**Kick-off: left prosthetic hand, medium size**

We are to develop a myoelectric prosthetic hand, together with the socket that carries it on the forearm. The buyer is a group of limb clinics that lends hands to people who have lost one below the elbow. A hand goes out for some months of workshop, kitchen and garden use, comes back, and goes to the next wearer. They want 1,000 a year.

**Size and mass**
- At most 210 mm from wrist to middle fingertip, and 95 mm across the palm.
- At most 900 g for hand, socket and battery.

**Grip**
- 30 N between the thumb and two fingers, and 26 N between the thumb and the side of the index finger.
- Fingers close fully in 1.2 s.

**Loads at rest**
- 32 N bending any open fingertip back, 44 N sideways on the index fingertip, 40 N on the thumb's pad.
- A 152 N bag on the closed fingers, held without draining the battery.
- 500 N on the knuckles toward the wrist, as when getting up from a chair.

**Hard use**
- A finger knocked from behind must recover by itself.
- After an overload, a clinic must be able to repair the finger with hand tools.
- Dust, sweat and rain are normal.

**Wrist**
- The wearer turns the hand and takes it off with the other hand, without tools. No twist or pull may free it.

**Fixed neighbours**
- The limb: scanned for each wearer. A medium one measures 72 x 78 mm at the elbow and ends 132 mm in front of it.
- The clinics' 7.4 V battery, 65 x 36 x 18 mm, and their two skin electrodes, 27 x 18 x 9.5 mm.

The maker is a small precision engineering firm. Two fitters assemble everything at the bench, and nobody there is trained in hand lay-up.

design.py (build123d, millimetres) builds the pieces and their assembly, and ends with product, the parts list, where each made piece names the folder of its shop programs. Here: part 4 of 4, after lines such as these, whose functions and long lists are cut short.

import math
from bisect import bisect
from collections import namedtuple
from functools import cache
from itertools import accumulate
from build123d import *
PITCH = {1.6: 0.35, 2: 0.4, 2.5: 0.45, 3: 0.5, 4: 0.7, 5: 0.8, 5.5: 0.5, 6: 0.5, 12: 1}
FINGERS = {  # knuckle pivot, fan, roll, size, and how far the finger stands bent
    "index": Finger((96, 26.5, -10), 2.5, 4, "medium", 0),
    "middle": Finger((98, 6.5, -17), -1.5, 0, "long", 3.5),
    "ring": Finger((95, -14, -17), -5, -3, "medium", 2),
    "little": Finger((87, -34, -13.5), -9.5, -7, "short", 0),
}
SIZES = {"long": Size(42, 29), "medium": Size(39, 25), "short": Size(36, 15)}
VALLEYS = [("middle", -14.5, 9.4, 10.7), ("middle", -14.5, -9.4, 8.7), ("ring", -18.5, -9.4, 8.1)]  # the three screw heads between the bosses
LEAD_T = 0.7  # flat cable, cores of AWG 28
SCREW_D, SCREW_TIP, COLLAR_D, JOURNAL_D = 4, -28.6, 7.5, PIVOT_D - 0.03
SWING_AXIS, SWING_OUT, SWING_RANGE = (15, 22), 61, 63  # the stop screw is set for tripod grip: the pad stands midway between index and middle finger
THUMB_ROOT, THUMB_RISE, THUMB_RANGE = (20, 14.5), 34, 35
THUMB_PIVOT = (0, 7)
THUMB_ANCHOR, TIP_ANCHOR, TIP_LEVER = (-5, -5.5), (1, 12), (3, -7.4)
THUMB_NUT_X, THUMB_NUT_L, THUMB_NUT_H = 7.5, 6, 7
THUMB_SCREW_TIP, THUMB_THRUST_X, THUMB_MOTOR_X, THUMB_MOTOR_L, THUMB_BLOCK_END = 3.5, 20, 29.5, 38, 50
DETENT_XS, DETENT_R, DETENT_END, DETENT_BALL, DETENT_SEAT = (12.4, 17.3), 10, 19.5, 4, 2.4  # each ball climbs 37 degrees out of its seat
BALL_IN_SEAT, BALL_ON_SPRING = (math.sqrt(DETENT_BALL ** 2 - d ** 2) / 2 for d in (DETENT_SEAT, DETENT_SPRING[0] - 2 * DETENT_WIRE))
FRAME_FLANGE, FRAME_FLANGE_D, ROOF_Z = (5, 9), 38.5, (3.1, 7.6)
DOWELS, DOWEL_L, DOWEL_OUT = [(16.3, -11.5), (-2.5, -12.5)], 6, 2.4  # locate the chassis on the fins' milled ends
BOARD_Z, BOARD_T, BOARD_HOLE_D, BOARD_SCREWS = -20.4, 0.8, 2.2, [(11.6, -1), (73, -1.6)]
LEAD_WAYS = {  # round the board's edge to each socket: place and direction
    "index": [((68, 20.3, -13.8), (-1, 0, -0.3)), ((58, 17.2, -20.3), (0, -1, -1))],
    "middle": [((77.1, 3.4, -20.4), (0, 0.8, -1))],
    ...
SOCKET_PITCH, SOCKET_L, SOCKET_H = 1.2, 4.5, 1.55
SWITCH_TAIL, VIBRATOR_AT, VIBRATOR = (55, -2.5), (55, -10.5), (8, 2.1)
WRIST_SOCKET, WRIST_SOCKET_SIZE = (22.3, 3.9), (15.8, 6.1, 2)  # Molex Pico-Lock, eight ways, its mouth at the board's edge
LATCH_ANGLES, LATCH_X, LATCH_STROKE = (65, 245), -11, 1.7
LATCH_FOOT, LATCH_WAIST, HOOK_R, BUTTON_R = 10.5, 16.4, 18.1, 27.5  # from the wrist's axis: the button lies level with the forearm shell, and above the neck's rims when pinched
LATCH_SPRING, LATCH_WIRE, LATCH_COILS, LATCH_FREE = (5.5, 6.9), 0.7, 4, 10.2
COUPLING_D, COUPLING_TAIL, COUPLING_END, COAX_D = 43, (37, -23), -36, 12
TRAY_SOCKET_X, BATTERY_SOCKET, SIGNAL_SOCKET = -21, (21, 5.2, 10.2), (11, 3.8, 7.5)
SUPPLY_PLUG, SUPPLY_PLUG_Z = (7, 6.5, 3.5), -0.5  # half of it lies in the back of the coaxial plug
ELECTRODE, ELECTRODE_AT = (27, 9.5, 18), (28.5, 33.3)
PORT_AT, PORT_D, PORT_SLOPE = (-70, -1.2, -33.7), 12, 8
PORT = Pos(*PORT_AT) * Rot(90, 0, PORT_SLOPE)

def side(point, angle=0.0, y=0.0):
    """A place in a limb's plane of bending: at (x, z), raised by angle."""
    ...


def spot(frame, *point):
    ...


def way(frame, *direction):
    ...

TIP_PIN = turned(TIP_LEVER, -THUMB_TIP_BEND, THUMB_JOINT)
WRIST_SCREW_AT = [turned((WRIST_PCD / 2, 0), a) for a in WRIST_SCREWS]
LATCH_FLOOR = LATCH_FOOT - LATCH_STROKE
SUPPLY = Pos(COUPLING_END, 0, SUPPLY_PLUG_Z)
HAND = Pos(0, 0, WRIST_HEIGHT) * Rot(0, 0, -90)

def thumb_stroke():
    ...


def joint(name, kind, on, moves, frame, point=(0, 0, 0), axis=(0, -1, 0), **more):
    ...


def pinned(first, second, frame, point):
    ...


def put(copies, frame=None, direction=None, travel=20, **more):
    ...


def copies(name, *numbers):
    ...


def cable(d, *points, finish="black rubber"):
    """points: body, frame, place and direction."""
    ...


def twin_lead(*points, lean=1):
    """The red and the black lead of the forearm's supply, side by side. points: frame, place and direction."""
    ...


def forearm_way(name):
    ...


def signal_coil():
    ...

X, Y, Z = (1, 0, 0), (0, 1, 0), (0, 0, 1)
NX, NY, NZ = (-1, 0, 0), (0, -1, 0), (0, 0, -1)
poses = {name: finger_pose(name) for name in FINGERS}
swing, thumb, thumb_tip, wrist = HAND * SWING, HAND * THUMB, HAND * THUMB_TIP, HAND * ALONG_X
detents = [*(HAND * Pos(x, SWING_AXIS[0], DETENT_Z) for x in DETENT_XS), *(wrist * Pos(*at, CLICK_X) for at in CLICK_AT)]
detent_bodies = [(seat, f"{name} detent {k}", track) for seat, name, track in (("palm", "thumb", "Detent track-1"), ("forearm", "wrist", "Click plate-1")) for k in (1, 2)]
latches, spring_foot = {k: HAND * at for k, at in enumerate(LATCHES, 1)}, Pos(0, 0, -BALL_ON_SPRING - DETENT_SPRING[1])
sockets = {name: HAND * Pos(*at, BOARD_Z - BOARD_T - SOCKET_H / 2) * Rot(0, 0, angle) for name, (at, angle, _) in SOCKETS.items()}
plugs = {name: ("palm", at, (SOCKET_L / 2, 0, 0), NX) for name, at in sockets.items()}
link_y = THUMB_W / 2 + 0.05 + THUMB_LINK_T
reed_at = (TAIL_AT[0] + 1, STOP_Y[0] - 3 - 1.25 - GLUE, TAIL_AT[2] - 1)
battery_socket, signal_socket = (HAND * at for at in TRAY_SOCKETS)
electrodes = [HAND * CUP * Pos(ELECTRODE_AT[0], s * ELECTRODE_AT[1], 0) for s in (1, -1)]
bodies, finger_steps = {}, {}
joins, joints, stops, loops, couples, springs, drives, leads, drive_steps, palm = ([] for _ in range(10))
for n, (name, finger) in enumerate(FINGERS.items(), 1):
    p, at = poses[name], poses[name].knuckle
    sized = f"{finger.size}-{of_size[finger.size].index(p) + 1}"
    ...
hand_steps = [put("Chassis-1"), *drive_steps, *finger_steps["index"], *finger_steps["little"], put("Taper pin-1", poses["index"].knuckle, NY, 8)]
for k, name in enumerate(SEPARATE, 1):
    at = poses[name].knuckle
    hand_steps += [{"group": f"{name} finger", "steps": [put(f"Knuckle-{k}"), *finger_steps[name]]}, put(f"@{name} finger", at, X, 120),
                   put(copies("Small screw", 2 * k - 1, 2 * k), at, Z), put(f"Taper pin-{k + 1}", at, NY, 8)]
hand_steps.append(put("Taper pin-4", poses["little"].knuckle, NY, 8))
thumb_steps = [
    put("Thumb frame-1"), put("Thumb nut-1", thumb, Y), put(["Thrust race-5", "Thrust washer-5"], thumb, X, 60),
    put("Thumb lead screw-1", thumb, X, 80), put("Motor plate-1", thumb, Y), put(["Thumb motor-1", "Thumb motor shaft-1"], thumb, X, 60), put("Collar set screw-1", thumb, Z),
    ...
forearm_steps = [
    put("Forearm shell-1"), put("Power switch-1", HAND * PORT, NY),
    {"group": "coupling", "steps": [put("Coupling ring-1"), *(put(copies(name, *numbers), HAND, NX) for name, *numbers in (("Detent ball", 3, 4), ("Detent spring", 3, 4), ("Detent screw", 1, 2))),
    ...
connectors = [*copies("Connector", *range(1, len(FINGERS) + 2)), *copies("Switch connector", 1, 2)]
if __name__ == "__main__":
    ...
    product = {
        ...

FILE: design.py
        "bodies": {
            "forearm": ["Forearm shell-1"],
            "palm": ["Chassis-1", "Palm frame-1", "Wrist plate-1", "Wrist spigot-1", "Click plate-1", *copies("Latch spring", *latches), "Coaxial socket-1", "Swing shaft-1", "Reed switch-1", "Stop screw-1",
                     *copies("Detent spring", 1, 2), "Control board-1", "Wrist connector-1", "Vibration motor-1", "Back cover-1", "Program switch-1", "Palm shell-1", "Gaiter-1", *palm, *copies("Knuckle", 1, 2), *copies("Board screw", 1, 2),
                     *copies("Chassis dowel", 1, 2), *copies("Wrist screw", 1, 2, 3), *copies("Chassis screw", 1, 2, 3), *copies("Small screw", 1, 2, 3, 4),
                     *copies("Shell screw", 1, 2, 3, 4), *connectors],
            **bodies,
            "thumb bracket": ["Thumb bracket-1", "Detent track-1", "Small screw-7", "Magnet-1", "Trim screw-1", *copies("Link stud", 1, 2, 5)],
            "thumb": ["Thumb frame-1", "Thumb motor-1", "Motor plate-1", "Thrust race-5", "Thumb cover inner-1", "Thumb cover outer-1",
                      *copies("Thumb pin", 1, 2), *copies("Pivot screw", 9, 10), *copies("Small screw", 5, 6)],
            "thumb tip": ["Thumb tip-1", "Thumb pad-1", "Link stud-6"],
            "thumb screw": ["Thumb lead screw-1", "Collar set screw-1", "Thumb motor shaft-1", "Thrust washer-5"],
            "thumb nut": ["Thumb nut-1", *copies("Link stud", 3, 4)],
            "thumb link 1": ["Drive link-1"],
            "thumb link 2": ["Drive link-2"],
            "thumb tip link": ["Tip link-1"],
            **{name: [f"Detent ball-{k}"] for k, (_, name, _) in enumerate(detent_bodies, 1)},
            **{f"wrist latch {k}": [f"Wrist latch-{k}"] for k in latches},
        },
        "joins": [
            *joins,
            *[[copy, "Forearm shell-1", "glue"] for copy in ("Coupling ring-1", "Power switch-1")],
            *[[copy, "Inner socket-1", "glue"] for copy in (*copies("Battery pad", 1, 2), "Battery liner-1", "Battery strap-1", "Power connector-1", "Signal connector-1")],
            ["Battery strap-1", "Battery-1", "tie"], ["Supply plug-1", "Coaxial plug-1", "press"],
            *[[copy, "Inner socket-1", "press"] for copy in copies("Socket insert", 1, 2, 3, 4)],
            *[[copy, "Palm frame-1", "press"] for copy in copies("Chassis dowel", 1, 2)],
            *[[copy, "Inner socket-1", "glue"] for copy in copies("Electrode", 1, 2)],
            *[[copy, "Control board-1", "solder"] for copy in ("Wrist connector-1", *connectors)],
            ["Vibration motor-1", "Control board-1", "glue"],
            *[[copy, "Thumb bracket-1", "press"] for copy in copies("Link stud", 1, 2, 5)],
            *[[copy, "Thumb nut-1", "press"] for copy in copies("Link stud", 3, 4)],
            ["Gaiter-1", "Palm shell-1", "glue"],  # along its front edge only: it lifts at the wrist, to reach the thumb's two settings and the shell's screws
            *[["Gaiter-1", f"Thumb cover {half}-1", "glue"] for half in ("inner", "outer")],  # the cuff, over the covers' bead
            ["Link stud-6", "Thumb tip-1", "press"], ["Swing shaft-1", "Palm frame-1", "press"],
            ["Click plate-1", "Wrist spigot-1", "glue"], ["Thumb pad-1", "Thumb tip-1", "glue"], ["Magnet-1", "Thumb bracket-1", "glue"], ["Reed switch-1", "Palm frame-1", "glue"], ["Program switch-1", "Back cover-1", "glue"],
        ],
        "joints": [
            joint("wrist", "hinge", "forearm", "palm", HAND, (LATCH_X, 0, 0), X, holds_by=["Detent ball-3", "Click plate-1"]),
            *joints,
            joint("thumb swing", "hinge", "palm", "thumb bracket", swing, (DETENT_XS[1], 0, 0), X, range=[0, SWING_RANGE], holds_by=["Detent ball-1", "Detent track-1"]),
            joint("thumb", "hinge", "thumb bracket", "thumb", thumb * side(THUMB_PIVOT), axis=Y, range=[0, THUMB_RANGE]),
            joint("thumb tip", "hinge", "thumb", "thumb tip", thumb_tip, axis=Y),
            joint("thumb tip link", "hinge", "thumb bracket", "thumb tip link", thumb * side(TIP_ANCHOR, y=link_y - 0.5)),
            joint("thumb nut", "slide", "thumb", "thumb nut", thumb, (THUMB_NUT_X, 0, 0), X, range=[0, thumb_stroke()]),
            *[joint(f"thumb link {k}", "hinge", "thumb bracket", f"thumb link {k}", thumb * side(THUMB_ANCHOR, y=s * (link_y - 0.5))) for k, s in ((1, 1), (2, -1))],
            joint("thumb screw", "hinge", "thumb", "thumb screw", thumb, (THUMB_MOTOR_X, 0, 0), NX),
            *[joint(name, "slide", seat, name, at, axis=Z, range=[BALL_IN_SEAT - DETENT_BALL / 2 - 0.1, 0]) for at, (seat, name, _) in zip(detents, detent_bodies)],
            *[joint(f"wrist latch {k}", "slide", "palm", f"wrist latch {k}", at, (LATCH_X, 0, LATCH_WAIST), Z, range=[-LATCH_STROKE, 0]) for k, at in latches.items()],
        ],
        "stops": [*stops, {"joint": "thumb swing", "at": 0, "between": ["Thumb bracket-1", "Palm frame-1"]}, {"joint": "thumb swing", "at": SWING_RANGE, "between": ["Thumb bracket-1", "Stop screw-1"]},
                  {"joint": "thumb", "at": 0, "between": ["Thumb frame-1", "Trim screw-1"]},
                  *({"joint": f"wrist latch {k}", "at": at, "between": [f"Wrist latch-{k}", stop]} for k in latches for at, stop in ((0, "Wrist plate-1"), (-LATCH_STROKE, "Wrist spigot-1")))],
        "loops": [*loops, pinned("thumb tip link", "thumb tip", thumb * Pos(0, link_y - 0.5, 0), TIP_PIN),
                  *[pinned(f"thumb link {k}", "thumb nut", thumb * Pos(0, s * (link_y - 0.5), 0), (THUMB_NUT_X, 0)) for k, s in ((1, 1), (2, -1))]],
        "couples": [*couples, {"follows": "thumb screw", "drive": "thumb nut", "ratio": 360 / PITCH[SCREW_D], "between": ["Thumb lead screw-1", "Thumb nut-1"]}],
        "followers": [{"joint": name, "between": [f"Detent ball-{k}", track], "toward": 1} for k, (_, name, track) in enumerate(detent_bodies, 1)],
        "springs": [*springs, *({"copy": f"Latch spring-{k}", "from": ["palm", spot(at, LATCH_X, 0, LATCH_FLOOR)], "to": [f"wrist latch {k}", spot(at, LATCH_X, 0, LATCH_FLOOR + LATCH_SPRING[1])]}
                                for k, at in latches.items()),
                    *({"copy": f"Detent spring-{k}", "from": [seat, spot(at * spring_foot, 0, 0, 0)], "to": [name, spot(at, 0, 0, -BALL_ON_SPRING)]}
                      for k, (at, (seat, name, _)) in enumerate(zip(detents, detent_bodies), 1))],
        "slings": [["Gaiter-1", "palm", "thumb"]],
        "bends": [["Gaiter-1", copy] for copy in ("Thumb bracket-1", "Tip link-1", *copies("Drive link", 1, 2), *copies("Link stud", 3, 4))],
        # The thumb's 16:1 at 80% gives 88 and 249 N at 10 mm/s, on a crank of 12.5 mm: up to 34 N in key grip. All five screws lock themselves, so no drive has a brake
        "drives": [*drives, {"joint": "thumb", "by": ["Thumb motor-1", "Thumb motor shaft-1"], "rated": 1.1, "peak": 3.1, "speed": 45, "brake": False}],
        # A bag of 152 N hangs on the four proximal segments; the thumb's pad presses with 26 N. The motors take these up within their peak, and the screws hold them without current
        "tools": [*({"on": bodies[f"{name} proximal"][0], "at": spot(p.proximal, SIZES[FINGERS[name].size].proximal / 2, 0, 9), "payload_kg": 15.5 / len(FINGERS)} for name, p in poses.items()),
                  {"on": "Thumb pad-1", "at": spot(thumb_tip, 20, 0, -14.5), "payload_kg": 2.65}],
        # Rails: 7.4 V, 8 A from the battery through its connector, the power switch, which is the stop button, the supply plug and the coaxial wrist connector to J1 (three ways and three cores of AWG 24 a pole);
        # 3.3 V, 110 mA from the step-down converter U7.
        # Index, middle, ring, little and thumb motor (5.3 ohm: 1.6 A at stall on a full battery, cut after 0.3 s): H-bridges U2 to U6, each with a shunt; their encoders go to U1;
        # one flat six-core lead each, to J2 to J6, which bear 2 A a way.
        # Two electrodes: three-core leads to the signal connector, a coiled four-core cord to the wrist connector, and J1 to U1's converter.
        # Program switch and reed switch: two-core leads to J8 and J9. Vibration motor: Q1 and J7. Buzzer and radio are on the board.
        "cables": [
            *leads,
            # The thumb's lead leaves the middle of the motor's end, and trails along the axis while the motor is screwed in
            cable(LEAD_T, *(("thumb", thumb * Pos(THUMB_MOTOR_X + THUMB_MOTOR_L, 0, 0), *point) for point in LEAD_WAYS["thumb motor"]), ("thumb", thumb, (26, -7.5, 1), NX),
                  ("thumb", thumb, (14, -10, -2), (-1, -0.3, -0.5)), ("palm", HAND, (15, 2, 19), NZ), *(("palm", HAND, *point) for point in LEAD_WAYS["thumb"]), plugs["thumb"]),
            cable(1.1, ("palm", HAND, (FRAME_FLANGE[0] + 2, 1, -2), X), ("palm", HAND, (WRIST_SOCKET[0], 11.5, -15), NZ),
                  ("palm", HAND * Pos(*WRIST_SOCKET, BOARD_Z), (0, WRIST_SOCKET_SIZE[1] / 2, WRIST_SOCKET_SIZE[2] / 2), NY)),
            cable(LEAD_T, ("palm", HAND, (reed_at[0] - 5, *reed_at[1:]), NX), *(("palm", HAND, *point) for point in LEAD_WAYS["reed"]), plugs["reed"]),
            *[cable(0.4, *(("palm", HAND * Pos(*SWITCH_TAIL) * Pos(y, y, 0), *point) for point in LEAD_WAYS["program"]), ("palm", sockets["program"], (SOCKET_L / 2, y, 0), NX))
              for y in (SOCKET_PITCH / 2, -SOCKET_PITCH / 2)],
            *twin_lead(*forearm_way("pack"), (battery_socket, (-BATTERY_SOCKET[0] / 2, 0, 0), X), lean=-1),
            *twin_lead((battery_socket, (BATTERY_SOCKET[0] / 2, 0, 0), X), *forearm_way("battery"), (HAND * PORT, (-PORT_D / 2, 6, 0), X)),
            *twin_lead((HAND * PORT, (PORT_D / 2, 6, 0), X), *forearm_way("supply"), (HAND * SUPPLY, (-2, SUPPLY_PLUG[1] / 2, 0), NY), lean=-1),
            cable(2.2, *(("forearm", *point) for point in [(HAND, (COUPLING_END, 0, 3.5), (-1, 0, 0.3)), *signal_coil(), (HAND, (-80, 22, 3), (-1, 0.3, -1)), (signal_socket, (SIGNAL_SOCKET[0] / 2, 0, 0), NX)])),
            *[cable(1.5, *(("forearm", *point) for point in [(at, (ELECTRODE[0] / 2, s * 1.7, 0), X), (at, (26, s * 1.7, 0), X), *forearm_way(f"electrode {k}"),
                                                             (signal_socket, (-SIGNAL_SOCKET[0] / 2, 0, -s * 1.5), X)]))
              for k, (at, s) in enumerate(zip(electrodes, (1, -1)), 1)],
        ],
        # Lead screws, gears, bushes, both detents, the wrist's latches and its spigot go in with PTFE grease; screws in metal, the nuts' inserts and the motors' noses with thread locker.
        # Each pivot pin is driven by its own socket, while its screw is only held. A worn finger drive is changed as a unit
        "order": [
            # Both latches are held pinched until the wrist plate lies over their heels
            put("Wrist spigot-1"), put("Click plate-1", HAND, NX), *[put(f"{piece}-{k}", at, Z) for k, at in latches.items() for piece in ("Latch spring", "Wrist latch")],
            {"group": "wrist plate", "steps": [put("Wrist plate-1"), put("Coaxial socket-1", HAND, NX)]}, put("@wrist plate", HAND, X, 25),
            put("Palm frame-1", HAND, X), *[put(f"Wrist screw-{k}", path=[way(HAND, 24, 0, 0), way(HAND, 0, 0, math.copysign(25, z))]) for k, (_, z) in enumerate(WRIST_SCREW_AT, 1)],
            put("Stop screw-1", HAND, Y), put("Reed switch-1", HAND, Z), put(copies("Detent spring", 1, 2), HAND, Z), put(copies("Detent ball", 1, 2), HAND, Z), put(copies("Chassis dowel", 1, 2), HAND, X),
            {"group": "fingers", "steps": hand_steps}, put("@fingers", path=[way(HAND, DOWEL_OUT + 0.1, 0, 0), way(HAND, 0, 0, -60)]),
            *[put(f"Chassis screw-{k}", poses[name].knuckle, X, 14) for k, (name, *_) in enumerate(VALLEYS, 1)],
            put("Palm shell-1", HAND, Z, 35), put(copies("Shell screw", 3, 4), HAND, Z, 25),
            {"group": "thumb", "steps": thumb_steps}, put("@thumb", HAND, Z, 30), put("Swing shaft-1", HAND, X, 30),
            {"group": "board", "steps": [put("Control board-1"), put("Wrist connector-1", HAND, Z), put(connectors, HAND, NZ), put("Vibration motor-1", HAND, NZ)]}, put("@board", HAND, NZ), put(copies("Board screw", 1, 2), HAND, NZ),
            {"group": "back cover", "steps": [put("Back cover-1"), put("Program switch-1", HAND, NZ)]}, put("@back cover", HAND, NZ, 30), put(copies("Shell screw", 1, 2), HAND, NZ), put("Gaiter-1", in_place="opened"),
            # The hand is plugged in last; the mouth of the coupling ring presses its latches in
            {"group": "forearm", "steps": forearm_steps}, put("@forearm", HAND, NX, 25, aside={f"Wrist latch-{k}": way(at, 0, 0, 0.05 - LATCH_STROKE) for k, at in latches.items()}),
        ],
        "show": [
            {"move": {"index": 55, "middle": 60, "ring": 65, "little": 70}, "seconds": 1}, {"move": {"thumb": 19}, "seconds": 0.8},  # key grip
            {"move": {"thumb": 0, **{name: 0 for name in FINGERS}}, "seconds": 1}, {"move": {"thumb swing": SWING_RANGE, "wrist": 45}, "seconds": 1},
            {"move": {"index": 35.3, "middle": 33.6, "ring": 62, "little": 66, "thumb": 15.5}, "seconds": 1},  # tripod grip
            {"move": {"thumb": 0, **{name: 0 for name in FINGERS}}, "seconds": 0.9}, {"move": {"thumb swing": 0, "wrist": 0}, "seconds": 0.8},
        ],
        "carries": [{"on": ["Chassis-1"], "newtons": 500, "way": way(HAND, *NX)}],
        "spec": {"grams": 621 + 322, "volts": 7.4,
                 "loads": [{"on": "Distal long-1", "newtons": 32, "way": way(HAND, *NZ)}, {"on": "Distal medium-1", "newtons": 44, "way": way(HAND, *NY)},
                           {"on": "Thumb tip-1", "newtons": 40, "way": way(thumb, *Z)}]},
        "stands": False,
        "mounted": ["Forearm shell-1"],
    }
